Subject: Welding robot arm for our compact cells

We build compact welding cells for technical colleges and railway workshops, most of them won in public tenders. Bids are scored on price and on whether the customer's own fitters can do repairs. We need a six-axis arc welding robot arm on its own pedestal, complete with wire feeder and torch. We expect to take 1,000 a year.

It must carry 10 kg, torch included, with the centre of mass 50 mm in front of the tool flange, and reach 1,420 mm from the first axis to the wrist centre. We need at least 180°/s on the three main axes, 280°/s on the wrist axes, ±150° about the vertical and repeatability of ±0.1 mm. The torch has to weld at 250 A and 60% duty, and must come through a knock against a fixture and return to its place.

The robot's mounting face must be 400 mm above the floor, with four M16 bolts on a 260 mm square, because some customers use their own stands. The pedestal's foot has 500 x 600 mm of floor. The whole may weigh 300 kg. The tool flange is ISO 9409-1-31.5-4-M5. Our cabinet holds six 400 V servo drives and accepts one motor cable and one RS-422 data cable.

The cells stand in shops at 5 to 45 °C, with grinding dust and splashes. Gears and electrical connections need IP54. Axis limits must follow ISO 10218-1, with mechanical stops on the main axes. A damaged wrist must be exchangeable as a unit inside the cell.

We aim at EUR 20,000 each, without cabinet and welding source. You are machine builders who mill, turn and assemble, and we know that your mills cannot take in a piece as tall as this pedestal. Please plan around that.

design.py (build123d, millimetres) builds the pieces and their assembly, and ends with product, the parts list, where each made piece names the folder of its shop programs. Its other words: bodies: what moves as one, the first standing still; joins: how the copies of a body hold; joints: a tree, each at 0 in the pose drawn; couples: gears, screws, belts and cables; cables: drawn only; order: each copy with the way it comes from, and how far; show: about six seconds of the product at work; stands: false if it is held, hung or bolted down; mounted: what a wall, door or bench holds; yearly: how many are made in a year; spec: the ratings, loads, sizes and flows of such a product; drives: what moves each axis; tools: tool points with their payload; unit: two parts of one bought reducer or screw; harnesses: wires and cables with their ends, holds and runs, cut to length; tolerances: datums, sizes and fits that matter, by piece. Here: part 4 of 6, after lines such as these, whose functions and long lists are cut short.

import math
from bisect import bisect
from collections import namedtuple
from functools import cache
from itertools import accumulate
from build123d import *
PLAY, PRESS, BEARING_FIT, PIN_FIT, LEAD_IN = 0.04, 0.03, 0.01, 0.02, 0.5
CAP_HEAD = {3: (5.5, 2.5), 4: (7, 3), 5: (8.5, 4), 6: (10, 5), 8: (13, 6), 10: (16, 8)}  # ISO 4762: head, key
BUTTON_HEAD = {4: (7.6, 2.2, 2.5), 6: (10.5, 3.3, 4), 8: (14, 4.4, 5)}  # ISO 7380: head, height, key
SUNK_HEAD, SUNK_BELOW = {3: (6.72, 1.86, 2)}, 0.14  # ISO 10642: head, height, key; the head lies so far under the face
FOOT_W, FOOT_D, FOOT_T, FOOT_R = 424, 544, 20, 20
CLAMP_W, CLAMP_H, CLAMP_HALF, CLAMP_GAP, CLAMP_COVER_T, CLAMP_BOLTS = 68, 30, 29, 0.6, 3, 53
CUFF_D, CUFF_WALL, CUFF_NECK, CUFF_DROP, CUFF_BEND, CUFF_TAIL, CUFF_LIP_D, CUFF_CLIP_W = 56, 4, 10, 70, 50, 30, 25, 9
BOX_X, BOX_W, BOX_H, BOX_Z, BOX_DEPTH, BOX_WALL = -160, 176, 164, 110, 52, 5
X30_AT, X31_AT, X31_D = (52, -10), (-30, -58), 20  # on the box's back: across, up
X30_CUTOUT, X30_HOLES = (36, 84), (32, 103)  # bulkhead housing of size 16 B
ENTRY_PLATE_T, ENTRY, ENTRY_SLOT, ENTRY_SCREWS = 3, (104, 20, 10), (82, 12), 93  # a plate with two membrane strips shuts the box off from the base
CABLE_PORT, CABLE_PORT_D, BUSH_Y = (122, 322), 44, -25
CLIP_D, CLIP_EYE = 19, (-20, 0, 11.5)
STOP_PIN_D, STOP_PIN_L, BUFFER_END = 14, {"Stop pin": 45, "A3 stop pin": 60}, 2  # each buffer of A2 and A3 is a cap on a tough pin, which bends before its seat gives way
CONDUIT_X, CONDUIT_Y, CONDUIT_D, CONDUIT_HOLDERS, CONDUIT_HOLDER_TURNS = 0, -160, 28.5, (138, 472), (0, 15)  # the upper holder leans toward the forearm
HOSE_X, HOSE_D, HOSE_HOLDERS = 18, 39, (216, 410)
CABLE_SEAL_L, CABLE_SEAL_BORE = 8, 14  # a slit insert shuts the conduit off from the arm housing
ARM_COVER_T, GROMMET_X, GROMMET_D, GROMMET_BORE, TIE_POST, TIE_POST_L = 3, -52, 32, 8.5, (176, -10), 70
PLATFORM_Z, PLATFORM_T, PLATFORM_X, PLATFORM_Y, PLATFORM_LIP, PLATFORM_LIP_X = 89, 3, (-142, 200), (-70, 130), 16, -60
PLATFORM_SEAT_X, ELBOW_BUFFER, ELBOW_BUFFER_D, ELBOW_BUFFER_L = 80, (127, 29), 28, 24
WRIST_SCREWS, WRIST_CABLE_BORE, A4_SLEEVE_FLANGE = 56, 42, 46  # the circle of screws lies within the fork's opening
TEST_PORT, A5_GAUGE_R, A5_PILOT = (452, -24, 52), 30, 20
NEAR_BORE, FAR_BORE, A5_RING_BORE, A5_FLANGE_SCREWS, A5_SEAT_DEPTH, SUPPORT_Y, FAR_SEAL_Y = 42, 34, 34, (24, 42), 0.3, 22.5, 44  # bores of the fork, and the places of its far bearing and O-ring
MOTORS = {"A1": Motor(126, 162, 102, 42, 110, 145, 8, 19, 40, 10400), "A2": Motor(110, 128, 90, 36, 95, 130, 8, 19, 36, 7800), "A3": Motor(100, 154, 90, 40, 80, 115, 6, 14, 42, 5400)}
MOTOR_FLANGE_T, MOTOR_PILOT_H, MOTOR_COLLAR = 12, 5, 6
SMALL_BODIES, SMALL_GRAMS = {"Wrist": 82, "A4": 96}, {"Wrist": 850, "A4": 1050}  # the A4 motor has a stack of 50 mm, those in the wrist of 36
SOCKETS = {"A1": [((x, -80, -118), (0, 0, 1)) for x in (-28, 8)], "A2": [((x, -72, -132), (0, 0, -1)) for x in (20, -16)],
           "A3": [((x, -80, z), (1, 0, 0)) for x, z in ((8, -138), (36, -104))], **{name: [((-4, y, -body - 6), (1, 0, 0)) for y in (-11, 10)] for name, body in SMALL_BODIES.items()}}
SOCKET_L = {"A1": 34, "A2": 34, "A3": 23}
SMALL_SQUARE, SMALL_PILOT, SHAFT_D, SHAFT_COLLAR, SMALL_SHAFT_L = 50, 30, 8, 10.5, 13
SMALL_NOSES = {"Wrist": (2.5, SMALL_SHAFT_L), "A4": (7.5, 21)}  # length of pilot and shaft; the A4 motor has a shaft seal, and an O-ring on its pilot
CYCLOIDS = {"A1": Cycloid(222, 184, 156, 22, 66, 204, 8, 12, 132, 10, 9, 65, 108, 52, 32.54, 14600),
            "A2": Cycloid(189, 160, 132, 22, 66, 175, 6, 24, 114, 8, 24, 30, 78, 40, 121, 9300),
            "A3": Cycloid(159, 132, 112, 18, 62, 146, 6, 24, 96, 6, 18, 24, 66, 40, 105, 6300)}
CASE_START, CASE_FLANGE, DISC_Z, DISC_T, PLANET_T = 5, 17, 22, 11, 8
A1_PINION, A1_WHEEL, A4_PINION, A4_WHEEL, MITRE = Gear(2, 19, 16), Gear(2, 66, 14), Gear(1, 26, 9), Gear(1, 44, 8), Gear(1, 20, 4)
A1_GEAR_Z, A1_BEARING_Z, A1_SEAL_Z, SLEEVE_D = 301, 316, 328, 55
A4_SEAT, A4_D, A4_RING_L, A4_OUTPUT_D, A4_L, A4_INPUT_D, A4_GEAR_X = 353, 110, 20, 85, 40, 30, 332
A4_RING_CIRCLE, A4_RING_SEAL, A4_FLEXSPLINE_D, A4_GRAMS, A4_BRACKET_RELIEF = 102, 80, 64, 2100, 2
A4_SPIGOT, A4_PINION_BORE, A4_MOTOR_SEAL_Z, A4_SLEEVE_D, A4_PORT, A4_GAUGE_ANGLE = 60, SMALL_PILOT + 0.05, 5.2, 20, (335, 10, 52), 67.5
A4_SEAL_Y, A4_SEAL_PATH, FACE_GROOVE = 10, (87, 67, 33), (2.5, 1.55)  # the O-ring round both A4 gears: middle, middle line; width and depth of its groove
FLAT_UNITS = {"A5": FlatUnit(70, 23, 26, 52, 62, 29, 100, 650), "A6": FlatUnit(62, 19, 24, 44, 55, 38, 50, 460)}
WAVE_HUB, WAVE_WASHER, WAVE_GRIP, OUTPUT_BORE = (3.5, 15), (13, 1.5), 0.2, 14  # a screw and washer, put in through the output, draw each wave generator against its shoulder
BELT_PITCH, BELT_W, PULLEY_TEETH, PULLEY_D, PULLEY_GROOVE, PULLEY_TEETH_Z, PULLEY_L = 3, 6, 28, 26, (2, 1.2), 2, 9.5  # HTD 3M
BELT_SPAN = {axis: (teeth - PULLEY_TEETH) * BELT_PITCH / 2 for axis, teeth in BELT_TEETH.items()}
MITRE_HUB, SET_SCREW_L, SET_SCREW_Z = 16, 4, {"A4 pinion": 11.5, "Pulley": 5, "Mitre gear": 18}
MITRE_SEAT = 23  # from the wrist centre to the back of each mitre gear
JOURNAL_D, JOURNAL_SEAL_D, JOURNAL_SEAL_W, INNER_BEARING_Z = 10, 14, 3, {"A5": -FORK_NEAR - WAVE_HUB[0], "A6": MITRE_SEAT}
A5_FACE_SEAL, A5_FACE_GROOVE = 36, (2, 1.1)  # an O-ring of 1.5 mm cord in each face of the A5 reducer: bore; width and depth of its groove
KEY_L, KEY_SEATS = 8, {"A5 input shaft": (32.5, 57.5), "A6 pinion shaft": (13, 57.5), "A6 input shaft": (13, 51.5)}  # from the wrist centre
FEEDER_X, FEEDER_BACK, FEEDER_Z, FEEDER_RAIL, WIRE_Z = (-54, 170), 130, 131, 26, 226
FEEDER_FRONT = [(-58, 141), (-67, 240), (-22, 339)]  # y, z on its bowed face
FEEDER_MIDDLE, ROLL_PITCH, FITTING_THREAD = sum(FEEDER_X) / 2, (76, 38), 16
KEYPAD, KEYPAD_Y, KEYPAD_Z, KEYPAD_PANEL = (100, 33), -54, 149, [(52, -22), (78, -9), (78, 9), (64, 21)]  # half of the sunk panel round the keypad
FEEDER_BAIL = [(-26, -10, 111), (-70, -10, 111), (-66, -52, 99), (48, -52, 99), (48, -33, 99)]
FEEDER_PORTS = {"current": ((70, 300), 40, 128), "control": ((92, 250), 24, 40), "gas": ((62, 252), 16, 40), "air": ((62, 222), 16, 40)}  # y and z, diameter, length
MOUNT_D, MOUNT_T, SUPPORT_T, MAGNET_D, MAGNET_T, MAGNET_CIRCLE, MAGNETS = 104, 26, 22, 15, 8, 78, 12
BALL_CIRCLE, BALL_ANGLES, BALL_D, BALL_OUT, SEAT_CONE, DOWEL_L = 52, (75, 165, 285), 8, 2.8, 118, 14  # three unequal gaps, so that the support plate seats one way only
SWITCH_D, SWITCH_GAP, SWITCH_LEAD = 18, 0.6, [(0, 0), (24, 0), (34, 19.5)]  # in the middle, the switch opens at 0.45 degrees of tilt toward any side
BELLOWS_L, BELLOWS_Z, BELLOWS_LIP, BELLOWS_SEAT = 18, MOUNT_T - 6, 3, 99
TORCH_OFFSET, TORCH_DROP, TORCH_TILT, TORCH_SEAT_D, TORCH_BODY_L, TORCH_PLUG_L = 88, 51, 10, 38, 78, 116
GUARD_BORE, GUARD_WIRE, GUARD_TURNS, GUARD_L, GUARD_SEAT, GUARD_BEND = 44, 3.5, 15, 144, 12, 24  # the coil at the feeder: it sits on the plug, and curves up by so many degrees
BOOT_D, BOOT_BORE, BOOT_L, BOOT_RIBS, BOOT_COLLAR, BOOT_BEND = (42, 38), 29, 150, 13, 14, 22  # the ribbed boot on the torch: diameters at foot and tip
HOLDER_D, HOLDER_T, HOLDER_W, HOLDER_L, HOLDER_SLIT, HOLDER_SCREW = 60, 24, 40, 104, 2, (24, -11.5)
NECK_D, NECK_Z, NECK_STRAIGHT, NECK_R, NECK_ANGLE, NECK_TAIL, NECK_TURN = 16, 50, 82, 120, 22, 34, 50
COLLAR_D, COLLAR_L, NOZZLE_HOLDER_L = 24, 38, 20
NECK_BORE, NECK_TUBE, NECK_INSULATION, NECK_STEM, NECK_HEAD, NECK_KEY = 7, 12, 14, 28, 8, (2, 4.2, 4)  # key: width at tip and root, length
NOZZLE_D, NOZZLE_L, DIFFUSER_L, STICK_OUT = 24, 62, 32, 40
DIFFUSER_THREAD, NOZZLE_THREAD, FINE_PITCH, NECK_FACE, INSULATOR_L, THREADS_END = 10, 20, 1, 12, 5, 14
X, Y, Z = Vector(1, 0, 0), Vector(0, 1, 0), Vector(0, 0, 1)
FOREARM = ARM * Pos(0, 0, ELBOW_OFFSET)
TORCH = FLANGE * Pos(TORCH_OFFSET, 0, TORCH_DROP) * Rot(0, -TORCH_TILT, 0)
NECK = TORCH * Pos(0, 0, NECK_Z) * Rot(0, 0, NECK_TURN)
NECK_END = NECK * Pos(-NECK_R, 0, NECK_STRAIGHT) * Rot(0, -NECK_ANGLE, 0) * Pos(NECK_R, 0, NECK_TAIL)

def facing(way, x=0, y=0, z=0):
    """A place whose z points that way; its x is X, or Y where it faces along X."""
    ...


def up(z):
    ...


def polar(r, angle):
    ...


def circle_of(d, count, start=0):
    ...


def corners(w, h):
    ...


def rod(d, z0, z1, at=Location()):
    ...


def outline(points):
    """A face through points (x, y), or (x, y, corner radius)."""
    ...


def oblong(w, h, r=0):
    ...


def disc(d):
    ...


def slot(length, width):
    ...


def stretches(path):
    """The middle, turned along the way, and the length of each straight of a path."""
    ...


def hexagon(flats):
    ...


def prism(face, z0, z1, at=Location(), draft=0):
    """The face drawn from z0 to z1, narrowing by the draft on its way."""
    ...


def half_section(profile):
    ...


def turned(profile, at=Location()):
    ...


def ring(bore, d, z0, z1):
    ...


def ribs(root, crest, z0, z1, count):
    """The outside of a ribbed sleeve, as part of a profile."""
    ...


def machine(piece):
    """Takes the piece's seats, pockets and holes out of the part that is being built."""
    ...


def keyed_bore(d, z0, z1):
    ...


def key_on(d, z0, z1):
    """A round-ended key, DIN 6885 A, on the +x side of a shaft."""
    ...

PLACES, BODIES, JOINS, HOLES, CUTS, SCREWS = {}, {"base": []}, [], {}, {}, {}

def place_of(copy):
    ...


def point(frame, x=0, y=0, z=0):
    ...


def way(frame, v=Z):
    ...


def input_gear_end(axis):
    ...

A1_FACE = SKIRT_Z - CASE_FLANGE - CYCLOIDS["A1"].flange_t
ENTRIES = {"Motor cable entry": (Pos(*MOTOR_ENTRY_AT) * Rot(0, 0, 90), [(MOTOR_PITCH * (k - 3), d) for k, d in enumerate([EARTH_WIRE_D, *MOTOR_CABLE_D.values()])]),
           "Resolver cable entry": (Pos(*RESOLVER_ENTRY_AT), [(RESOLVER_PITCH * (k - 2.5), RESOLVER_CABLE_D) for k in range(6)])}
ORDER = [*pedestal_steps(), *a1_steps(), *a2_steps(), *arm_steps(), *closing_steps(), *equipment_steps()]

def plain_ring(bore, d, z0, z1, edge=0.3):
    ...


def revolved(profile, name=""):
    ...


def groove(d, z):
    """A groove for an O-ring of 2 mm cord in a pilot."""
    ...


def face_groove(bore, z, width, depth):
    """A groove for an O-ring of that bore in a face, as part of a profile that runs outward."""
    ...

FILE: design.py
def motor_inside(name):
    """Bore of the housing, rotor and shaft diameters, and where stator, brake and resolver begin and end"""
    square, length, shaft = (SMALL_SQUARE, SMALL_BODIES["Wrist"], 10) if name in SMALL_NOSES else (MOTORS[name].square, MOTORS[name].body + MOTORS[name].cap, MOTORS[name].shaft + 6)
    longer = SMALL_BODIES.get(name, length) - length
    ends = [-round(0.15 * length), *(-round(share * length) - longer for share in (0.58, 0.61, 0.74, 0.82, 0.92))]
    return round(0.76 * square), round(0.5 * square), shaft, list(zip(ends[1::2], ends[::2]))


def motor_room(name):
    bore, rotor, shaft, (stator, brake, resolver) = motor_inside(name)
    return turned([(0, 10), (shaft + 0.1, 10), (shaft + 0.1, stator[1] + 1), (bore, stator[1] + 1), (bore, brake[0]), (shaft + 0.1, brake[0]), (shaft + 0.1, resolver[1]), (rotor, resolver[1]),
                   (rotor, resolver[0] - 2), (0, resolver[0] - 2)])


def make_motor_housing(name):
    size = MOTORS[name]
    with BuildPart() as part:
        extrude(oblong(size.square, size.square, 12), -MOTOR_FLANGE_T)
        with BuildSketch(Plane.XY.offset(-MOTOR_FLANGE_T)) as body:
            Rectangle(size.square - 2, size.square - 2)
            with PolarLocations(size.circle / 2 + 10, 4, 45):
                Circle(20, mode=Mode.SUBTRACT)
            fillet(body.vertices().filter_by(lambda v: max(abs(v.X), abs(v.Y)) > size.square / 2 - 1.01), 4)
        extrude(amount=MOTOR_FLANGE_T - size.body)
        chamfer(part.edges().group_by(Axis.Z)[0], 3)
        extrude(up(-size.body) * -oblong(size.cap_d - 6, size.cap_d - 6, size.cap_d / 3), size.cap, taper=3)
        fillet(part.edges().group_by(Axis.Z)[0], 6)
        for z in (0.26, 0.72):  # seams of the end shields
            add(prism((oblong(200, 200) - oblong(size.square - 3.5, size.square - 3.5)).face(), -round(z * size.body), -round(z * size.body) - 1), mode=Mode.SUBTRACT)
        add([rod(5, -3, 0, facing(Y, x, size.square / 2 - 1, -round(z * size.body))) for x, z in ((24, 0.4), (24, 0.55))], mode=Mode.SUBTRACT)  # holes for lifting gear
        add(rod(size.pilot - PLAY, 0, MOTOR_PILOT_H))
        for mouth, out in SOCKETS[name]:
            elbow = Vector(mouth) - Vector(out) * (SOCKET_L[name] - 12)
            add([rod(22, -SOCKET_L[name], 0, facing(Vector(out), *mouth)), rod(19, 0, 3 - elbow.Y - size.square / 2, facing(Y, *elbow))])
            add(turned(ring(13, 17, -10, 0), facing(Vector(out), *mouth)), mode=Mode.SUBTRACT)
        add([motor_room(name), groove(size.pilot, 2.5)], mode=Mode.SUBTRACT)
        machine(f"{name} motor housing")
    return part.part


def make_small_motor_housing(name):
    with BuildPart() as part:
        with BuildSketch() as body:
            Rectangle(SMALL_SQUARE, SMALL_SQUARE)
            chamfer(body.vertices(), 6)
        extrude(amount=-SMALL_BODIES[name])
        add(rod(SMALL_PILOT - PLAY, 0, SMALL_NOSES[name][0]))
        add([prism(oblong(16, 12), -12, 0, facing(Vector(out), *mouth)) for mouth, out in SOCKETS[name]])
        add(motor_room(name), mode=Mode.SUBTRACT)
        if name == "A4":
            add(groove(SMALL_PILOT, A4_MOTOR_SEAL_Z), mode=Mode.SUBTRACT)
        machine(f"{name} motor housing")
    return part.part


def make_motor_stator(name):
    bore, rotor, _, (stator, _, _) = motor_inside(name)
    return revolved(ring(rotor + 1, bore, *stator))


def make_motor_brake(name):
    bore, _, shaft, (_, brake, _) = motor_inside(name)
    return revolved(ring(shaft + 1, bore, *brake))


def make_motor_resolver(name):
    _, rotor, shaft, (_, _, resolver) = motor_inside(name)
    return revolved(ring(shaft + 1, rotor, *resolver))


def make_motor_rotor(name):
    _, rotor, shaft, ((back, front), _, (end, _)) = motor_inside(name)
    nominal, fit, collar, length = (SHAFT_D, 0, SMALL_NOSES[name][0] + 0.5, SMALL_NOSES[name][1]) if name in SMALL_NOSES else (MOTORS[name].shaft, -0.02, MOTOR_COLLAR, MOTORS[name].shaft_l)
    with BuildPart() as part:
        revolve(half_section([(0, end), (shaft, end), (shaft, back), (rotor, back), (rotor, front), (shaft, front), (shaft, collar), (nominal + fit, collar), (nominal + fit, length, 0.5), (0, length)]), Axis.Z)
        add(key_on(nominal, collar + 1, length - 1))
        machine(f"{name} motor rotor")
    return part.part


# ================================================================ bought: reducers
def make_reducer_case(axis):
    size = CYCLOIDS[axis]
    body, flange_end, pin_circle, pins_end = size.body - PLAY, CASE_FLANGE + size.flange_t, size.carrier + 10, DISC_Z + 2 * DISC_T + PLANET_T + 1
    with BuildPart() as part:
        revolve(half_section([(size.carrier + 0.06, CASE_START), (body, CASE_START, 1), (body, CASE_FLANGE), (size.flange, CASE_FLANGE, 1), (size.flange, flange_end), (body, flange_end),
                              (body, size.length, 1), (size.carrier + 0.06, size.length)]), Axis.Z)
        with BuildSketch(Plane.XY.offset(DISC_Z - 0.5)):
            Circle(pin_circle / 2)
            with PolarLocations(pin_circle / 2, size.pins, 180 / size.pins):
                Circle(2.5, mode=Mode.SUBTRACT)
        extrude(amount=pins_end - DISC_Z + 1, mode=Mode.SUBTRACT)
        add(groove(size.body, flange_end + 6), mode=Mode.SUBTRACT)
        machine(f"{axis} reducer case")
    return part.part


def carrier_posts(size):
    return circle_of(size.carrier - 28, 3, 60)


def make_reducer_carrier(axis):
    size, seal = CYCLOIDS[axis], CYCLOIDS[axis].out_circle - 20
    hold = DISC_Z + 2 * DISC_T + PLANET_T + 1
    with BuildPart() as part:
        revolve(half_section([(SLEEVE_D + 2 if axis == "A1" else size.input, 0), (size.carrier - PLAY, 0, 0.8), (size.carrier - PLAY, DISC_Z), (SLEEVE_D + 2 if axis == "A1" else size.input, DISC_Z)]), Axis.Z)
        add([rod(20, DISC_Z, hold, Pos(*spot)) for spot in carrier_posts(size)])
        revolve(half_section(ring(size.input + 0.1, size.carrier - PLAY, hold, size.length)), Axis.Z)
        add([rod(14, DISC_Z - 3, size.length - 2, Pos(*spot)) for spot in circle_of(size.crank_circle, 3)], mode=Mode.SUBTRACT)
        revolve(half_section(ring(seal - 2.7, seal + 2.7, 0, 1.6)), Axis.Z, mode=Mode.SUBTRACT)
        machine(f"{axis} reducer carrier")
    return part.part


def make_reducer_disc(axis):
    """The lobed disc, drawn in the middle of its orbit"""
    size = CYCLOIDS[axis]
    step_angle, r = 360 / (size.pins - 1), size.carrier / 2 + 1
    with BuildPart() as part:
        with BuildSketch():
            with BuildLine():
                for k in range(2 * (size.pins - 1)):
                    ThreePointArc(polar(r, k * step_angle / 2), polar(r + 1.2 * (-1) ** k, (k + 0.5) * step_angle / 2), polar(r, (k + 1) * step_angle / 2))
            make_face()
            Circle(size.input / 2 + 2, mode=Mode.SUBTRACT)
            with Locations(*circle_of(size.crank_circle, 3), *carrier_posts(size)):
                Circle(11.5, mode=Mode.SUBTRACT)
        extrude(amount=DISC_T)
    return part.part


def make_reducer_crank(axis):
    size, planet_z = CYCLOIDS[axis], DISC_Z + DISC_T + 0.5
    planet, hold = size.crank_circle - size.input - 0.4, planet_z + PLANET_T + DISC_T + 0.5
    return revolved([(0, DISC_Z - 3), (14, DISC_Z - 3), (14, DISC_Z), (23, DISC_Z), (23, planet_z), (planet, planet_z), (planet, planet_z + PLANET_T), (23, planet_z + PLANET_T), (23, hold), (14, hold),
                     (14, size.length - 2), (0, size.length - 2)])


def make_reducer_input_gear(axis):
    d = CYCLOIDS[axis].input
    if axis == "A1":
        seat, end = A1_GEAR_Z - A1_FACE, A1_BEARING_Z + 10 - A1_FACE
        return revolved([(SLEEVE_D + 2, DISC_Z + 1), (d, DISC_Z + 1), (d, seat - 5), (d + 6, seat - 5), (d + 6, seat), (d + 2 * PRESS, seat), (d + 2 * PRESS, seat + A1_WHEEL.width),
                         (d, seat + A1_WHEEL.width + 1), (d, end, 0.5), (SLEEVE_D + 2, end)])
    with BuildPart() as part:
        add(rod(d, MOTOR_COLLAR, input_gear_end(axis)))
        add(keyed_bore(MOTORS[axis].shaft, MOTOR_COLLAR, MOTORS[axis].shaft_l + 1), mode=Mode.SUBTRACT)
        machine(f"{axis} reducer input gear")
    return part.part


def make_a4_reducer_ring():
    return revolved([(A4_INPUT_D + 0.1, -6), (54, -6), (54, 0), *face_groove(A4_RING_SEAL, 0, *FACE_GROOVE), (A4_D - PLAY, 0, 0.8), (A4_D - PLAY, A4_RING_L), (A4_OUTPUT_D + 0.06, A4_RING_L),
                     (A4_OUTPUT_D + 0.06, 4.9), (A4_INPUT_D + 0.1, 4.9)], "A4 reducer ring")


def make_a4_reducer_output():
    return revolved([(A4_FLEXSPLINE_D, 5), (A4_OUTPUT_D - PLAY, 5), (A4_OUTPUT_D - PLAY, A4_L, 0.5), (A4_INPUT_D + 0.1, A4_L), (A4_INPUT_D + 0.1, 28), (A4_FLEXSPLINE_D, 28)], "A4 reducer output")


def make_a4_wave_generator():
    start, d = A4_GEAR_X - A4_SEAT, A4_INPUT_D
    seat = start + A4_WHEEL.width
    return revolved([(21, start), (d + 0.05, start, 0.5), (d + 0.05, seat), (d + 4, seat), (d + 4, -6.1), (d, -6.1), (d, 16), (A4_FLEXSPLINE_D - 1, 16), (A4_FLEXSPLINE_D - 1, 26), (d, 26), (d, A4_L - 1), (21, A4_L - 1)])


def make_flat_reducer_ring(axis):
    size, (bore, seal) = FLAT_UNITS[axis], (A5_RING_BORE, face_groove(A5_FACE_SEAL, 0, *A5_FACE_GROOVE)) if axis == "A5" else (20, [])
    return revolved([(bore, 0), *seal, (size.d - PLAY, 0, 0.5), (size.d - PLAY, size.ring), (size.output + 0.06, size.ring), (size.output + 0.06, 3.9), (bore, 3.9)], f"{axis} reducer ring")


def make_flat_reducer_output(axis):
    size, (width, depth) = FLAT_UNITS[axis], A5_FACE_GROOVE
    seal = face_groove(A5_FACE_SEAL, size.length, width, -depth)[::-1]
    face = [*seal, (A5_PILOT - PLAY, size.length), (A5_PILOT - PLAY, size.length + 3, 0.5), (OUTPUT_BORE, size.length + 3)] if axis == "A5" else [(OUTPUT_BORE, size.length, 0.3)]
    return revolved([(size.output - 4, 4), (size.output - PLAY, 4), (size.output - PLAY, size.length, 0.5), *face, (OUTPUT_BORE, size.length - 8), (size.output - 4, size.length - 8)], f"{axis} reducer output")


def make_flat_wave_generator(axis):
    with BuildPart() as part:
        add([rod(FLAT_UNITS[axis].output - 5, 5, 12), rod(16, WAVE_HUB[0] + 1, WAVE_HUB[1]), rod(SHAFT_COLLAR, *WAVE_HUB)])
        add(keyed_bore(SHAFT_D, *WAVE_HUB), mode=Mode.SUBTRACT)
    return part.part


def make_mitre_gear():
    """Module 1, 20 straight teeth; the apex of the pitch cone is the origin."""
    r = MITRE.module * MITRE.teeth / 2
    toe = 1 - MITRE.width / (r * math.sqrt(2))
    flank = [(0.95, -1.6), (0.92, -0.6), (0.73, 0), (0.53, 0.5), (0.28, 1)]  # half thickness, height over the pitch cone
    heel = [Vector(r + h / math.sqrt(2), side * t, r - h / math.sqrt(2)) for side in (1, -1) for t, h in flank[::side]]
    tooth = Solid.make_loft([Wire.make_polygon([p * f for p in heel]) for f in (1, toe)], ruled=True)
    root, back = r - 0.9, r + 0.9
    with BuildPart() as part:
        revolve(half_section([(0, back * toe), (2 * root * toe, back * toe), (2 * root, back), (2 * root, back + 1), (MITRE_HUB, back + 2), (MITRE_HUB, MITRE_SEAT - 1), (SHAFT_COLLAR + 2, MITRE_SEAT - 1), (SHAFT_COLLAR, MITRE_SEAT), (0, MITRE_SEAT)]), Axis.Z)
        with PolarLocations(0, MITRE.teeth):
            add(tooth)
        add(keyed_bore(SHAFT_D, 0, MITRE_SEAT), mode=Mode.SUBTRACT)
        machine("Mitre gear")
    return part.part


def make_belt(axis):
    span = BELT_SPAN[axis]
    with BuildPart() as part:
        with BuildSketch(), Locations((-span / 2, 0)):
            SlotCenterToCenter(span, PULLEY_D + 2.6)
            SlotCenterToCenter(span, PULLEY_D, mode=Mode.SUBTRACT)
            with GridLocations(BELT_PITCH, PULLEY_D - 0.4, int(span / BELT_PITCH) - 5, 2):  # teeth on the free spans only
                Circle(0.9)
        extrude(amount=BELT_W)
    return part.part


# ================================================================ bought: standard parts
BEARINGS = {688: (8, 16, 5), 628: (8, 24, 8), 61806: (30, 42, 7), 61813: (65, 85, 10)}
LIP_SEALS = {"A1": (SLEEVE_D, 72, 8), "A4": (A4_OUTPUT_D, A4_D, 8), "A4 sleeve": (A4_SLEEVE_D, A4_SLEEVE_D + 10, 5), "A5": (30, 42, 5), "A6": (50, 62, 5),
             "Wrist shaft": (JOURNAL_D, JOURNAL_SEAL_D, JOURNAL_SEAL_W)}
O_RINGS = {f"{axis} {name} O-ring": (bore, 2) for axis, size in CYCLOIDS.items() for name, bore in (("case", size.body - 3), ("output", size.out_circle - 22), ("motor", MOTORS[axis].pilot - 3))}
O_RINGS |= {"A4 motor O-ring": (SMALL_PILOT - 3, 2), "A4 sleeve O-ring": (A4_SLEEVE_FLANGE - 5, 2), "A4 ring O-ring": (A4_RING_SEAL, 2), "A5 face O-ring": (A5_FACE_SEAL, 1.5), "A6 flange O-ring": (FAR_BORE - 3, 2)}


def make_bearing_ring(size, outer):
    """The outer ring is drawn with its seals and its row of balls, which runs in the inner ring's groove"""
    bore, d, width = BEARINGS[size]
    rim = round(0.325 * (d - bore), 1)
    with BuildPart() as part:
        add(revolved([(bore + rim + 0.4, 0), (d, 0, 0.3), (d, width, 0.3), (bore + rim + 0.4, width)] if outer else [(bore, 0, 0.3), (bore + rim, 0), (bore + rim, width), (bore, width, 0.3)]))
        with Locations((0, 0, width / 2)):
            Torus((bore + d) / 4, 0.14 * (d - bore) + (0 if outer else 0.1), mode=Mode.ADD if outer else Mode.SUBTRACT)
    return part.part


def make_lip_seal(axis):
    bore, d, width = LIP_SEALS[axis]
    lip = min(2, (d - bore) / 5)
    return revolved([(bore + lip, 0), (bore - 0.3, 1.5), (bore + lip, width), (d + 0.1, width), (d + 0.1, 0, 0.4), (d - 1.5 * lip, 0), (d - 1.5 * lip, width - 1.5), (bore + 2 * lip, width - 1.5), (bore + 2 * lip, 0)])


def make_o_ring(name):
    bore, cord = O_RINGS[name]
    with BuildPart() as part:
        Torus((bore + cord) / 2, cord / 2)
    return part.part


def make_gear_room_o_ring():
    path = oblong(*A4_SEAL_PATH).outer_wire()
    with BuildPart() as part:
        sweep(Plane(path @ 0, z_dir=path % 0) * disc(2), path)
    return part.part


def make_screw(name):
    kind, d, length, _ = SCREWS[name]
    with BuildPart() as part:
        revolve(half_section([(0, -length), (d, -length, min(0.12 * d, 0.6)), (d, 0), (0, 0)]), Axis.Z)
        if kind == "ISO4017":
            extrude(hexagon(1.5 * d), 0.625 * d)
        elif kind == "ISO10642":
            head, high, flats = SUNK_HEAD[d]
            revolve(half_section([(0, -high), (d, -high), (head, 0), (0, 0)]), Axis.Z)
            extrude(hexagon(flats), -0.7 * high, mode=Mode.SUBTRACT)
        else:
            head, high, flats, edge = (CAP_HEAD[d][0], d, CAP_HEAD[d][1], 0.1 * d) if kind == "ISO4762" else (*BUTTON_HEAD[d], 0.4 * d)
            revolve(half_section([(0, 0), (head, 0), (head, high, edge), (0, high)]), Axis.Z)
            extrude(up(high) * hexagon(flats), -0.55 * high, mode=Mode.SUBTRACT)
    return part.part


def make_floor_anchor():
    """Drawn down to the floor; its sleeve in the concrete is left out"""
    with BuildPart() as part:
        extrude(hexagon(24), 10)
        extrude(disc(16), -FOOT_T - 3)
    return part.part


def make_screw_plug(d, head=0):
    """With a hexagon socket: flush, or with a flat head."""
    with BuildPart() as part:
        revolve(half_section([(0, -d), (d, -d, 0.08 * d), (d, 0), *([(head, 0), (head, 4, 1), (0, 4)] if head else [(0, 0)])]), Axis.Z)
        extrude(up(4) * hexagon(d / 2), -4 - 0.4 * d, mode=Mode.SUBTRACT)
    return part.part


def make_buffer(d, length, stud, stud_l):
    return revolved([(0, -stud_l), (stud, -stud_l, 0.5), (stud, 0), (d, 0), (d, length, min(2, length / 4)), (0, length)])


def make_buffer_cap(d, length):
    bore = STOP_PIN_D - 0.5
    return revolved([(bore, 0), (d, 0), (d, length, 1.5), (0, length), (0, length - BUFFER_END), (bore, length - BUFFER_END)])


def make_set_screw():
    with BuildPart() as part:
        revolve(half_section([(0, -SET_SCREW_L), (3, -SET_SCREW_L, 0.35), (3, 0), (0, 0)]), Axis.Z)
        extrude(hexagon(1.5), -1.5, mode=Mode.SUBTRACT)
    return part.part


def make_lock_nut_m5():
    with BuildPart() as part:
        extrude(hexagon(8) - disc(5), 4.7)
        extrude(disc(7.5) - disc(5), 6.2)
    return part.part


def make_spacer_bolt(flats, length, thread, stud_l):
    with BuildPart() as part:
        extrude(hexagon(flats), length)
        if stud_l:
            add(rod(thread, -stud_l, 0))
        add(rod(thread, length - 2 * thread, length), mode=Mode.SUBTRACT)
    return part.part


def make_blanking_plug(d, wall, lip):
    """Soft, and 3% over size, so that it grips a cored hole at either end of its tolerance."""
    stem = round(1.03 * d)
    return revolved([(0, 0.8), (d + lip, 0.8), (d + lip, 0), (stem, 0), (stem, -wall), (stem + 1, -wall), (d - 1, -wall - 3), (d - 6, -wall - 3), (d - 6, -2), (0, -2)])


def make_conduit_bush():
    return revolved(plain_ring(CONDUIT_D, CABLE_PORT_D + 1, -10, 10, 1))


def make_cable_clip():
    with BuildPart() as part:
        extrude(Pos(CLIP_EYE[0] / 2 + 3.5, 0) * oblong(7 - CLIP_EYE[0], 14), 2)
        add(rod(CLIP_D + 4, -7, 7, facing(Y, *CLIP_EYE)))
        add(rod(CLIP_D, -7, 7, facing(Y, *CLIP_EYE)), mode=Mode.SUBTRACT)
        machine("Cable clip")
    return part.part


def make_grommet():
    """It is slit, and closes round the sleeve of the A3 cables."""
    d, t = GROMMET_D, ARM_COVER_T
    return revolved([(GROMMET_BORE, -2), (d + 2, -2, 1), (d + 2, 0), (d, 0), (d, t), (d + 6, t), (d + 6, t + 3, 1.5), (GROMMET_BORE, t + 3)])


def make_cable_seal():
    """It has a slit hole for each of the eight cables; they are drawn as one"""
    d = CONDUIT_D + 1.2
    return revolved([(CABLE_SEAL_BORE, -2), (d + 6, -2, 0.5), (d + 6, 0), (d, 0), (d, CABLE_SEAL_L, 1), (CABLE_SEAL_BORE, CABLE_SEAL_L)])


def make_cable_entry(name):
    with BuildPart() as part:
        with BuildSketch():
            RectangleRounded(*ENTRY[:2], 5)
            for x, d in ENTRIES[name][1]:
                with Locations((x, 0)):
                    Circle(d / 2, mode=Mode.SUBTRACT)
        extrude(amount=ENTRY[2])
        machine(name)
    return part.part


def holder_ring(d, height, width):
    with BuildPart() as part:
        with BuildSketch(Plane.XZ):
            Rectangle(d + 10, height, align=(Align.CENTER, Align.MIN))
            with Locations((0, height)):
                Circle(d / 2 + 5)
                Circle(d / 2, mode=Mode.SUBTRACT)
        extrude(amount=width / 2, both=True)
    return part.part


def make_holder(name, d, height, width, foot):
    """A ring for corrugated conduit, on a foot with two screws. It opens, and is drawn shut"""
    with BuildPart() as part:
        extrude(oblong(*foot, 3), 6)
        add(holder_ring(d, height, width))
        machine(name)
    return part.part


def make_hose_end_holder():
    with BuildPart() as part:
        add(holder_ring(HOSE_D, HOSE_D / 2 + 6, 16))
        machine("Hose end holder")
    return part.part


def make_hose_clamp():
    """One of two halves; the bolts draw them onto the conduit and the neck of the cuff."""
    with BuildPart() as part:
        extrude(up(CLAMP_GAP / 2) * oblong(CLAMP_W, CLAMP_H, 3), CLAMP_HALF - CLAMP_GAP / 2)
        add(rod(HOSE_D, -CLAMP_H, CLAMP_H, facing(Y)), mode=Mode.SUBTRACT)
        machine("Hose clamp")
    return part.part


def make_hose_clamp_cover():
    with BuildPart() as part:
        extrude(oblong(CLAMP_W, CLAMP_H, 2), CLAMP_COVER_T)
        machine("Hose clamp cover")
    return part.part


CUFF_OUTLET = facing(Y, 0, CUFF_BEND, -CUFF_DROP - CUFF_BEND)


def make_hose_cuff():
    """It leads the lines from the end of the conduit into the pedestal's window, where its lip grips their sleeve."""
    bore, neck, shoulder = CUFF_D - 2 * CUFF_WALL, HOSE_D + 0.4, -CLAMP_H / 2
    wall, bend = up(-CUFF_DROP) * (disc(CUFF_D) - disc(bore)).face(), Axis((0, CUFF_BEND, -CUFF_DROP), X)
    with BuildPart() as part:
        revolve(half_section([(bore, -CUFF_DROP), (CUFF_D, -CUFF_DROP), (CUFF_D, shoulder, 2), (neck, shoulder), (neck, shoulder + CUFF_NECK, 1),
                              (neck - 2 * CUFF_WALL, shoulder + CUFF_NECK), (neck - 2 * CUFF_WALL, shoulder - CUFF_WALL), (bore, shoulder - 2 * CUFF_WALL)]), Axis.Z)
        revolve(wall, bend, 90)
        add(turned([(bore, 0), (CUFF_D, 0), (CUFF_D, CUFF_TAIL, 2), (CUFF_LIP_D, CUFF_TAIL), (CUFF_LIP_D, CUFF_TAIL - 2 * CUFF_WALL), (bore, CUFF_TAIL - 2 * CUFF_WALL)], CUFF_OUTLET))
    return part.part


def make_cuff_clip():
    worm = facing(Y, CUFF_D / 2 + 5, 0, CUFF_CLIP_W / 2)
    with BuildPart() as part:
        revolve(half_section(ring(CUFF_D - 0.4, CUFF_D + 1.2, 0, CUFF_CLIP_W)), Axis.Z)
        add([prism(oblong(10, CUFF_CLIP_W + 3, 3), -9, 9, worm), prism(hexagon(7), 9, 15, worm)])
    return part.part


def make_conduit_gland():
    with BuildPart() as part:
        extrude(oblong(50, 50, 5), 3)
        revolve(half_section([(0, 3), (CONDUIT_D + 9, 3), (CONDUIT_D + 9, 18, 2), (0, 18)]), Axis.Z)
        add(rod(CONDUIT_D, 0, 18), mode=Mode.SUBTRACT)
        machine("Conduit gland")
    return part.part


def make_motor_socket():
    with BuildPart() as part:
        extrude(oblong(48, 114, 6), 24)
        extrude(oblong(X30_CUTOUT[0] - 1, X30_CUTOUT[1] - 1, 6), -8)
        machine("Motor socket X30")
    return part.part


def make_motor_plug():
    with BuildPart() as part:
        extrude(facing(X) * outline([(-58, 24), (58, 24), (58, 48, 14), (24, 86, 24), (-58, 88, 8)]), 25, both=True)
        fillet([edge for side in (0, -1) for edge in part.edges().group_by(Axis.X)[side] if edge.center().Z > 25], 5)
        add(rod(36, -28, 28, facing(X, 0, 0, 50)))  # release buttons
        add([prism(hexagon(32), 56, 70, facing(-Y, z=66)), turned([(0, 70), (30, 70), (30, 82, 4), (0, 82)], facing(-Y, z=66))])  # cable gland
    return part.part


def make_data_socket():
    with BuildPart() as part:
        extrude(oblong(30, 30, 3), 2)
        add(rod(X31_D - 0.5, -8, 14))
        machine("Data socket X31")
    return part.part


# ================================================================ bought: wire feeder and torch
def feeder_section(inset=0):
    """The feeder seen along the wire: a bowed face, a sloping top, a flat back."""
    low, middle, high = [(y + inset, z + k * inset) for (y, z), k in zip(FEEDER_FRONT, (1, 0, -1))]
    with BuildSketch() as sketch:
        with BuildLine():
            ThreePointArc(high, middle, low)
            Polyline(low, (0, FEEDER_Z + inset), (FEEDER_BACK - inset, FEEDER_Z + inset), (FEEDER_BACK - inset, high[1] - 26), (high[0] + 40, high[1] + 2), high)
        make_face()
        fillet(sketch.vertices(), 9)
    return sketch.sketch.face()


def feeder_slice(inset, x0, x1):
    return prism(feeder_section(inset), x0, x1, facing(X))


def feeder_opening(wider=0):
    return prism(oblong(FEEDER_X[1] - FEEDER_X[0] - 2 * (FEEDER_RAIL - wider), 142, 6), 0, 100, facing(-Y, FEEDER_MIDDLE, 0, FEEDER_Z + 124))


def feeder_panel(x):
    return (feeder_slice(10, x, x + 2) & rod(900, FEEDER_Z + 54, 400)) - wire_fitting_hole()


def wire_fitting_hole():
    return rod(FITTING_THREAD, *FEEDER_X, facing(X, z=WIRE_Z))


def feeder_pane():
    return (feeder_slice(4, *FEEDER_X) - feeder_slice(7, *FEEDER_X)) & feeder_opening(6)


def make_feeder_side_panel():
    with BuildPart() as part:
        add(feeder_panel(FEEDER_X[0]))
        with BuildSketch(Plane(facing(X, FEEDER_X[0], 0, WIRE_Z))):
            with Locations((2, -2)):  # seam of the inlet plate
                RectangleRounded(86, 76, 5)
                RectangleRounded(82, 72, 3, mode=Mode.SUBTRACT)
            with Locations((-16, 21), (-16, -26)):  # its two catches
                SlotOverall(16, 6, rotation=90)
            with Locations((-10, 80)):
                Circle(4)
        extrude(amount=1, mode=Mode.SUBTRACT)
    return part.part

def make_feeder_housing():
    x0, x1 = FEEDER_X
    panel, half = outline(KEYPAD_PANEL + [(-x, z) for x, z in KEYPAD_PANEL[::-1]]), (x1 - x0) / 2 - FEEDER_RAIL + 4
    with BuildPart() as part:
        add(feeder_slice(0, x0, x1))
        chamfer(part.edges().group_by(Axis.X)[0] + part.edges().group_by(Axis.X)[-1], 7)
        add((feeder_slice(-2, x0 + FEEDER_RAIL - 3, x1 - FEEDER_RAIL + 3) - feeder_slice(4, x0, x1)) & rod(900, -10, 100, facing(-Y)), mode=Mode.SUBTRACT)  # the face lies back between two rails
        add(prism(outline([(-half, 332), (half, 332), (half, 336), (0, 348, 600), (-half, 336)]), -10, 21, facing(-Y, FEEDER_MIDDLE)))  # the arched brow
        add(prism(panel, 20, -KEYPAD_Y, KEYPAD_AT))
        for room in (feeder_slice(12, x0 + 6, x1 - 6), feeder_opening(), feeder_pane(), feeder_panel(x0), feeder_panel(x1 - 2), wire_fitting_hole()):
            add(room, mode=Mode.SUBTRACT)
        add(prism(panel, -KEYPAD_Y - 8, -KEYPAD_Y, KEYPAD_AT))
        add(prism(panel, -KEYPAD_Y, 80, KEYPAD_AT), mode=Mode.SUBTRACT)
        machine("Feeder housing")
    return part.part


LATCH, KEYPAD_AT = facing(-Y, FEEDER_MIDDLE + 5, 0, WIRE_Z + 3), facing(-Y, FEEDER_MIDDLE, 0, KEYPAD_Z)


def make_feeder_window():
    with BuildPart() as part:
        add(feeder_pane())
        add(rod(52, 0, 100, LATCH), mode=Mode.SUBTRACT)
    return part.part


def make_feeder_latch():
    with BuildPart() as part:
        add(turned([(0, 50), (52, 50), (52, 66, 1), (46, 66), (42, 54), (28, 54), (28, 60, 1), (0, 60)], LATCH))
        add(prism(oblong(8, 27, 3), 60, 67, LATCH))
    return part.part


def make_feeder_keypad():
    at = KEYPAD_AT * up(-KEYPAD_Y)
    with BuildPart() as part:
        add(prism(oblong(*KEYPAD, 3), 0, 3, at))
        add([*[prism(oblong(19, 17, 3), 3, 4, at * Pos(x, 0)) for x in (-17, 7, 31)], rod(4, 3, 4, at * Pos(-35, 0))])  # three keys and a lamp
    return part.part


def make_feeder_bail():
    with BuildPart() as part:
        with BuildLine() as path:
            FilletPolyline(*FEEDER_BAIL, radius=9)
        with BuildSketch(Plane(FEEDER_BAIL[0], z_dir=-X)):
            Circle(3.5)
        sweep(path=path.line)
    return part.part


def make_feeder_mount():
    deck = PLATFORM_Z + PLATFORM_T
    with BuildPart() as part:
        add(prism(oblong(184, 160, 22), deck, FEEDER_Z - 10, Pos(FEEDER_MIDDLE - 2, 40)))
        fillet(part.edges().group_by(Axis.Z)[-1], 6)
        add(prism(oblong(170, 104, 16), FEEDER_Z - 10, FEEDER_Z, Pos(FEEDER_MIDDLE - 2, 64)))
        add(prism(oblong(104, 58, 10), deck, deck + 8, Pos(PLATFORM_SEAT_X, -2)), mode=Mode.SUBTRACT)
        add([rod(7, 0, 12, facing(out, *FEEDER_BAIL[k])) for k, out in ((0, -X), (-1, -Y))], mode=Mode.SUBTRACT)
        machine("Feeder mount")
    return part.part


def make_feeder_drive_plate():
    at = facing(Y, FEEDER_MIDDLE, 0, WIRE_Z)
    with BuildPart() as part:
        add(prism(oblong(FEEDER_X[1] - FEEDER_X[0] - 12, 166, 4), 14, 20, at))
        add([rod(10, -6, 14, at * Pos(*spot)) for spot in corners(*ROLL_PITCH)])  # axles
        add(prism(oblong(130, 12, 4), -8, 14, at * Pos(0, -46)))  # pressure lever
        add(turned([(0, 50), (10, 50), (10, 56), (28, 56), (26, 92, 4), (0, 92)], Pos(FEEDER_MIDDLE, -2, WIRE_Z)))  # pressure knob
        add([rod(4, 56, 92, Pos(FEEDER_MIDDLE + x, y - 2, WIRE_Z)) for x, y in circle_of(28, 12)], mode=Mode.SUBTRACT)
        add([prism(oblong(28, 24, 3), -12, 14, at * Pos(k * (FEEDER_X[1] - FEEDER_MIDDLE - 20), 0)) for k in (-1, 0, 1)])  # wire guides
        add(rod(2, *FEEDER_X, facing(X, z=WIRE_Z)), mode=Mode.SUBTRACT)
        machine("Feeder drive plate")
    return part.part


def on_wire(profile, x):
    with BuildPart() as part:
        add(turned(profile, facing(X, x, 0, WIRE_Z)))
    return part.part


def make_feeder_gearmotor():
    with BuildPart() as part:
        add(turned([(0, 20), (84, 20), (84, 48, 3), (62, 48), (62, 112, 4), (0, 112)], facing(Y, FEEDER_MIDDLE, 0, WIRE_Z - 20)))
        machine("Feeder gearmotor")
    return part.part


def make_feeder_inlet_nut():
    at = facing(-X, FEEDER_X[0] - 56, 0, WIRE_Z)
    with BuildPart() as part:
        add([prism(hexagon(20), 0, 14, at), rod(16, 14, 28, at)])
        add([rod(3, 0, 28, at), rod(12, 0, 12, at)], mode=Mode.SUBTRACT)
    return part.part


def make_feeder_hose_socket():
    """Current, control, gas and air connections, on the face toward the wrist."""
    with BuildPart() as part:
        add([feeder_panel(FEEDER_X[1] - 2), prism(oblong(70, 124, 8), 0, 8, facing(X, FEEDER_X[1], 76, 252))])
        for (y, z), d, length in FEEDER_PORTS.values():
            add(turned([(0, 8), (d, 8), (d, length - 16, 3), (d * 0.6, length - 16), (d * 0.6, length), (0, length)], facing(X, FEEDER_X[1], y, z)))
        (y, z), d, length = FEEDER_PORTS["current"]
        add(turned([(0, 0), (20, 0), (20, 26), (40, 26), (40, 56, 3), (0, 56)], Pos(FEEDER_X[1] + length - 40, y, z)))  # locking knob
    return part.part


def make_torch_cable_plug():
    with BuildPart() as part:
        revolve(half_section([(0, -12), (30, -12), (30, 0), (48, 0, 2), (45, 108), (48, 108, 1), (48, TORCH_PLUG_L, 1), (0, TORCH_PLUG_L)]), Axis.Z)
        revolve(half_section(ring(GUARD_BORE - 6, GUARD_BORE, TORCH_PLUG_L, TORCH_PLUG_L + GUARD_SEAT)), Axis.Z)
        add([prism(slot(12, 4), 20, 26, Rot(0, 0, angle) * facing(X, z=z)) for angle, z in ((135, 18), (135, 31), (135, 44), (135, 57), (210, 31))], mode=Mode.SUBTRACT)  # catches of the two shells
    return part.part


def along_guard(s, length, bend):
    """The place on the middle line of coil or boot, so far from its foot."""
    radius, bent = (length - GUARD_SEAT) / math.radians(bend), max(s - GUARD_SEAT, 0)
    return Pos(0, radius, s - bent) * Rot(-math.degrees(bent / radius), 0, 0) * Pos(0, -radius)


def make_bend_guard_coil():
    count = 12 * GUARD_TURNS
    spots = [(along_guard(GUARD_WIRE / 2 + (GUARD_L - GUARD_WIRE) * k / count, GUARD_L, GUARD_BEND) * Pos(*polar((GUARD_BORE + GUARD_WIRE) / 2, 30 * k))).position for k in range(count + 1)]
    path = Edge.make_spline(spots)
    with BuildPart() as part:
        sweep(Plane(path @ 0, z_dir=path % 0) * disc(GUARD_WIRE), Wire([path.trim(k / GUARD_TURNS, (k + 1) / GUARD_TURNS) for k in range(GUARD_TURNS)]), is_frenet=True)
    return part.part


def make_torch_boot():
    (foot, tip), ribbed = BOOT_D, BOOT_L - BOOT_COLLAR
    flank = [(d - (foot - tip) * z / ribbed, z) for d, z in ribs(foot - 6, foot, 0, ribbed, BOOT_RIBS)]
    outside, bore = [(foot - 6, 0), *flank, (tip, ribbed + 2), (tip, BOOT_L - 2), (tip - 4, BOOT_L)], [(BOOT_BORE, z) for z in range(-5, BOOT_L + 10, 10)]
    with BuildPart() as part:
        for profile, mode in ((outside, Mode.ADD), (bore, Mode.SUBTRACT)):
            loft([along_guard(z, BOOT_L, BOOT_BEND) * disc(d) for d, z in profile], ruled=True, mode=mode)
    return part.part


def make_torch_body():
    """A brass core in an insulating shell, drawn as one"""
    d = TORCH_SEAT_D - PLAY
    with BuildPart() as part:
        revolve(half_section([(2, -TORCH_BODY_L), (42, -TORCH_BODY_L, 2), (47, -20), (47, 0), (d, 0), (d, HOLDER_T + 2, 0.5), (30, HOLDER_T + 2),
                              (30, 44, 0.5), (18, 44), (18, 29), (7, 29), (7, -70), (2, -70)]), Axis.Z)
        add(TORCH.inverse() * NECK * neck_key(1), mode=Mode.SUBTRACT)
    return part.part


# The neck is three tubes that were bent as one: the current tube, its insulation, and a steel jacket. Jacket, collar and nozzle holder are dead.
NECK_TIP = NECK.inverse() * NECK_END


def along_neck(bore, d, start=0, short=0):
    tube = disc(d) - disc(bore)
    with BuildPart() as part:
        extrude(up(start) * tube, NECK_STRAIGHT - start)
        revolve(up(NECK_STRAIGHT) * tube, Axis((-NECK_R, 0, NECK_STRAIGHT), -Y), NECK_ANGLE)
        extrude(NECK.inverse() * NECK_END * up(-short) * tube, short - NECK_TAIL)
    return part.part


def neck_key(longer=0):
    """A wedge under the neck's flange; the nut draws it into its notch in the torch body, which leaves no play."""
    tip, root, length = NECK_KEY
    tip -= (root - tip) * longer / length
    return prism(outline([(-root / 2, 0), (root / 2, 0), (tip / 2, -length - longer), (-tip / 2, -length - longer)]), 8, 12 + longer / 2, facing(X, z=-6))


def neck_layer(rear=None, tube=None, front=None):
    """rear, front: the profiles of its two ends; tube: bore, diameter, and how far from each end it begins."""
    with BuildPart() as part:
        if rear:
            revolve(half_section(rear), Axis.Z)
        if tube:
            add(along_neck(*tube))
        if front:
            add(turned(front, NECK_TIP))
    return part.part


def make_torch_neck():
    plug = [(10, -20, 0.5), (18 - PLAY, -20, 0.5), (18 - PLAY, -6), (28, -6), (28, -2), (18, -2), (18, NECK_STEM), (NECK_BORE, NECK_STEM), (NECK_BORE, 0), (10, 0)]
    head = [(NECK_BORE, 2 - NECK_HEAD), (NECK_INSULATION, 2 - NECK_HEAD), (NECK_INSULATION, NECK_FACE), (DIFFUSER_THREAD + 0.4, NECK_FACE), (DIFFUSER_THREAD + 0.4, NECK_FACE - 2), (DIFFUSER_THREAD, NECK_FACE - 2),
            (DIFFUSER_THREAD, 1), (NECK_BORE, 1)]
    with BuildPart() as part:
        add(neck_layer(plug, (NECK_BORE, NECK_TUBE, NECK_STEM, NECK_HEAD - 2), head))
        add(neck_key())
    return part.part


def make_neck_sleeve():
    rear = [(18, -2), (COLLAR_D, -2), (COLLAR_D, 0), (20, 0), (20, NECK_STEM + 2), (NECK_TUBE, NECK_STEM + 2), (NECK_TUBE, NECK_STEM), (18, NECK_STEM)]
    front = [(NECK_TUBE, -NECK_HEAD), (NECK_D, -NECK_HEAD), (NECK_D, 0), (NECK_INSULATION, 0), (NECK_INSULATION, 2 - NECK_HEAD), (NECK_TUBE, 2 - NECK_HEAD)]
    return neck_layer(rear, (NECK_TUBE, NECK_INSULATION, NECK_STEM + 2, NECK_HEAD), front)


def make_neck_jacket():
    return neck_layer(tube=(NECK_INSULATION, NECK_D, NECK_STEM + 2, NECK_HEAD))


def make_neck_collar():
    return neck_layer([(20, 0), (COLLAR_D, 0), (COLLAR_D, COLLAR_L, 2), (NECK_D, COLLAR_L), (NECK_D, NECK_STEM + 2), (20, NECK_STEM + 2)])


def make_nozzle_holder():
    rings = [(d, z + dz) for z in (-10, -5) for d, dz in ((23, 0), (21.5, 0), (21.5, 1.5), (23, 1.5))]
    return neck_layer(front=[(NECK_D, -NOZZLE_HOLDER_L), (19, -NOZZLE_HOLDER_L), (23, -13), *rings, (23, 2), (NOZZLE_THREAD, 2), (NOZZLE_THREAD, NECK_FACE, 0.7), (NECK_D, NECK_FACE)])


def make_nozzle_insulator():
    """A ceramic bush at the hot end; its collar keeps spatter from bridging the gap."""
    return neck_layer(front=[(NECK_INSULATION, 0), (NECK_D, 0), (NECK_D, NECK_FACE), (18.5, NECK_FACE), (18.5, NECK_FACE + INSULATOR_L, 0.5), (NECK_INSULATION, NECK_FACE + INSULATOR_L)])


def make_neck_nut():
    with BuildPart() as part:
        revolve(half_section([(30, 27), (42, 27, 1), (42, 48), (34, 54), (32, 66, 1), (COLLAR_D + 0.3, 66), (COLLAR_D + 0.3, 48), (30, 48)]), Axis.Z)
        add([rod(5, 27, 52, Pos(*spot)) for spot in circle_of(44, 12)], mode=Mode.SUBTRACT)
    return part.part


def make_feeder_inlet():
    return on_wire([(3, 18), (FITTING_THREAD, 18, 1), (FITTING_THREAD, 0), (20, 0), (20, -8), (26, -14), (26, -38, 1), (20, -38), (20, -56), (12, -56), (12, -66), (3, -66)], FEEDER_X[0])


def make_feeder_torch_socket():
    return on_wire([(3, -18), (FITTING_THREAD, -18, 1), (FITTING_THREAD, 0), (40, 0), (40, 30), (50, 30, 2), (50, 60, 2), (30, 60), (30, 44), (3, 44)], FEEDER_X[1])


def make_feeder_roll():
    d = ROLL_PITCH[1] - 0.4
    return revolved([(10, -6), (d, -6, 1), (d, -0.8), (d - 1.6, 0), (d, 0.8), (d, 6, 1), (10, 6)])


def make_contact_tip():
    return revolved([(1.4, -8), (6, -8, 0.5), (6, 0), (8, 0), (8, 20), (5, 28), (1.4, 28)])


def make_wire_liner():
    """Its nipple bears on the torch body, and its other end on the contact tip; the gas goes by the nipple's two flats."""
    with BuildPart() as part:
        add(along_neck(1.6, 4))
        extrude(disc(4) - disc(1.6), 36 - NECK_Z)
        extrude(up(36 - NECK_Z) * (oblong(8.8, 4.2, 1) - disc(1.6)), -7)
        extrude(NECK.inverse() * NECK_END * (disc(4) - disc(1.6)), DIFFUSER_L - 8)
    return part.part


def make_mount_bellows():
    lip, end, bore = BELLOWS_LIP, BELLOWS_L, BELLOWS_SEAT - 0.6
    pitch = (end - 2 * lip) / 3
    folds = [(d, lip + pitch * (k + f)) for k in range(3) for d, f in ((MOUNT_D + 2, 0.25), (MOUNT_D + 14, 0.5), (MOUNT_D + 2, 0.75))]
    return revolved([(bore, 0), (MOUNT_D + 5, 0), *ribs(MOUNT_D + 5, MOUNT_D + 16, lip, end - lip, 3), (MOUNT_D + 5, end), (bore, end), (bore, end - lip), (MOUNT_D + 2, end - lip), *folds[::-1],
                     (MOUNT_D + 2, lip), (bore, lip)])


def make_collision_switch():
    """With the first length of its lead, which is potted in the base plate's channel."""
    with BuildPart() as part:
        add(rod(SWITCH_D, -MAGNET_T, -SWITCH_GAP))
        add([prism(slot(length + 3, 3), -4, -1, middle) for middle, length in stretches(SWITCH_LEAD)])
        add(rod(5.8, -MOUNT_T - 6, -1, Pos(*SWITCH_LEAD[-1])))
    return part.part


def make_magnet():
    return revolved([(0, 0), (MAGNET_D, 0, 0.2), (MAGNET_D, MAGNET_T, 0.2), (0, MAGNET_T)])


def make_data_plug():
    return revolved([(0, 14), (23, 14, 1), (23, 32, 1), (20, 32), (20, 60, 3), (0, 60)])


def make_washer(bore, d, thickness):
    return revolved(ring(bore, d, 0, thickness))


def make_dowel(d, length):
    return revolved([(0, 0), (d, 0, LEAD_IN), (d, length, LEAD_IN), (0, length)])


def make_flattened_pin(d, length):
    """Its free half bears only across the line to the round pin."""
    with BuildPart() as part:
        add(make_dowel(d, length))
        add([prism(oblong(d, d), length / 2, length, Pos(side * 0.8 * d, 0)) for side in (-1, 1)], mode=Mode.SUBTRACT)
    return part.part


def make_ball():
    with BuildPart() as part:
        Sphere(BALL_D / 2)
    return part.part


def make_key():
    with BuildPart() as part:
        add(key_on(SHAFT_D, 0, KEY_L))
    return part.part


# ================================================================ wiring
# Supplies, all from the controller's cabinet or the welding source:
#   400 V three-phase from one drive for each axis, through X30: A1 and A2 4.8 A (14 A peak), A3 2.6 A (8 A), A4 1.1 A (3.3 A), A5 and A6 0.8 A (2.5 A); one screened cable to each motor, with three phases, earth and the brake pair.
#   Earth cores and screens end on the earth rail of X30, whose contact closes first; the rail is wired to box and base, and a 16 mm2 lead bonds the base to the cell.
#   24 V, 3.3 A from the controller's brake outputs, through X30: one pair to each brake, which is on without current.
#   24 V, 0.4 A through X31 to the resolver board, which makes 12 V, 5 V and 3.3 V; a cable of three pairs, its screen grounded at the board, goes to each resolver, and RS-422 goes back through X31.
#   Welding current (250 A at 60% duty), 42 V, 4 A for the feeder, shielding gas and air to blow the nozzle out, through the hose pack. The collision switch takes 24 V from the feeder.
# Fuses, and the drives' overload and short-circuit protection, are in the cabinet; the resolver board has a fuse of its own.
# The stop buttons of pendant and cell, and the collision switch, act in the controller: it cuts the drives and drops the brakes.
DATA_NETS = ["+24V", "GND", "TX+", "TX-", "RX+", "RX-"]
PAIR_COLOURS = ["white", "brown", "green", "yellow", "grey", "pink"]
MOTOR_CORES = [("U", "black"), ("V", "brown"), ("W", "grey"), ("BRAKE+", "red 0.25 mm2"), ("BRAKE-", "blue 0.25 mm2"), ("PE", "green-yellow"), ("SCREEN", "bare")]
MOTOR_WIRES = {"A1": (0.75, 4.8, 0.8), "A2": (0.75, 4.8, 0.8), "A3": (0.5, 2.6, 0.6), "A4": (0.25, 1.1, 0.35), **dict.fromkeys(("A5", "A6"), (0.25, 0.8, 0.35))}  # mm2, amps of a phase and of the brake
PLUGS = {"power": ("M17 7", "Micro-Fit 2x4"), "resolver": ("M17 8", "JST GH 7")}  # on the large and the small motors
WRIST_PLUGS = {"A5 power": (-27, -22), "A5 resolver": (-11, -22), "A6 power": (-27, -36), "A6 resolver": (-11, -36)}  # y and z of the plug pairs in the arm housing, where the wrist comes off


def resolver_nets(axis):
    return ["EXC+", "EXC-", f"SIN+_{axis}", f"SIN-_{axis}", f"COS+_{axis}", f"COS-_{axis}", "GND"]


def end(on, by, frame, at, out, **more):
    return {**({"on": on} if on else {}), "by": by, "at": point(frame, *at), "out": way(frame, Vector(out)), **more}


def hold(frame, at, along, **by):
    return {**by, "at": point(frame, *at), "along": way(frame, Vector(along).normalized())}


def led(frame, *spots):
    return [point(frame, *spot) for spot in spots]


def motor_cores(axis):
    _, phase, brake = MOTOR_WIRES[axis]
    return [[f"{axis}_{core}" if amps else "PE", str(n), str(n), colour, amps] for n, ((core, colour), amps) in enumerate(zip(MOTOR_CORES, [phase] * 3 + [brake] * 2 + [0, 0]), 1)]


def wire_colour(core):
    """A screen goes on as a green wire."""
    return core.split()[0].replace("bare", "green")


def resolver_cores(axis):
    return [[net, str(n), str(n), colour, 0.03] for n, (net, colour) in enumerate(zip(resolver_nets(axis), [*PAIR_COLOURS, "bare"]), 1)]


def motor_ends(axis):
    housing = {"A5": "Wrist motor housing-1", "A6": "Wrist motor housing-2"}.get(axis, f"{axis} motor housing-1")
    more = {"after": "Grommet-1"} if axis == "A3" else {} if axis in MOTORS else {"row": way(place_of(housing), Y)}
    return {f"{axis} {name}": end(housing, plugs[axis not in MOTORS], place_of(housing), mouth, out, **more) for (name, plugs), (mouth, out) in zip(PLUGS.items(), SOCKETS.get(axis, SOCKETS["Wrist"]))}


def wrist_plugs(out, other):
    return {f"{name} joint": end(None, "Micro-Fit 2x4" if "power" in name else "DF11 8", FOREARM, (148, *spot), out, row=way(FOREARM, Y), body="arm", mates=f"{other}.{name} joint", keyed="numbered sleeves")
            for name, spot in WRIST_PLUGS.items()}


def entry_hold(name, k):
    return hold(place_of(name + "-1"), (ENTRIES[name][1][k][0], 0, ENTRY[2] / 2), Z, by=name + "-1", after="Entry plate screw-1")


def on_x30(x, y):
    return X30_AT[0] + x, X30_AT[1] + y, BOX_DEPTH - 8
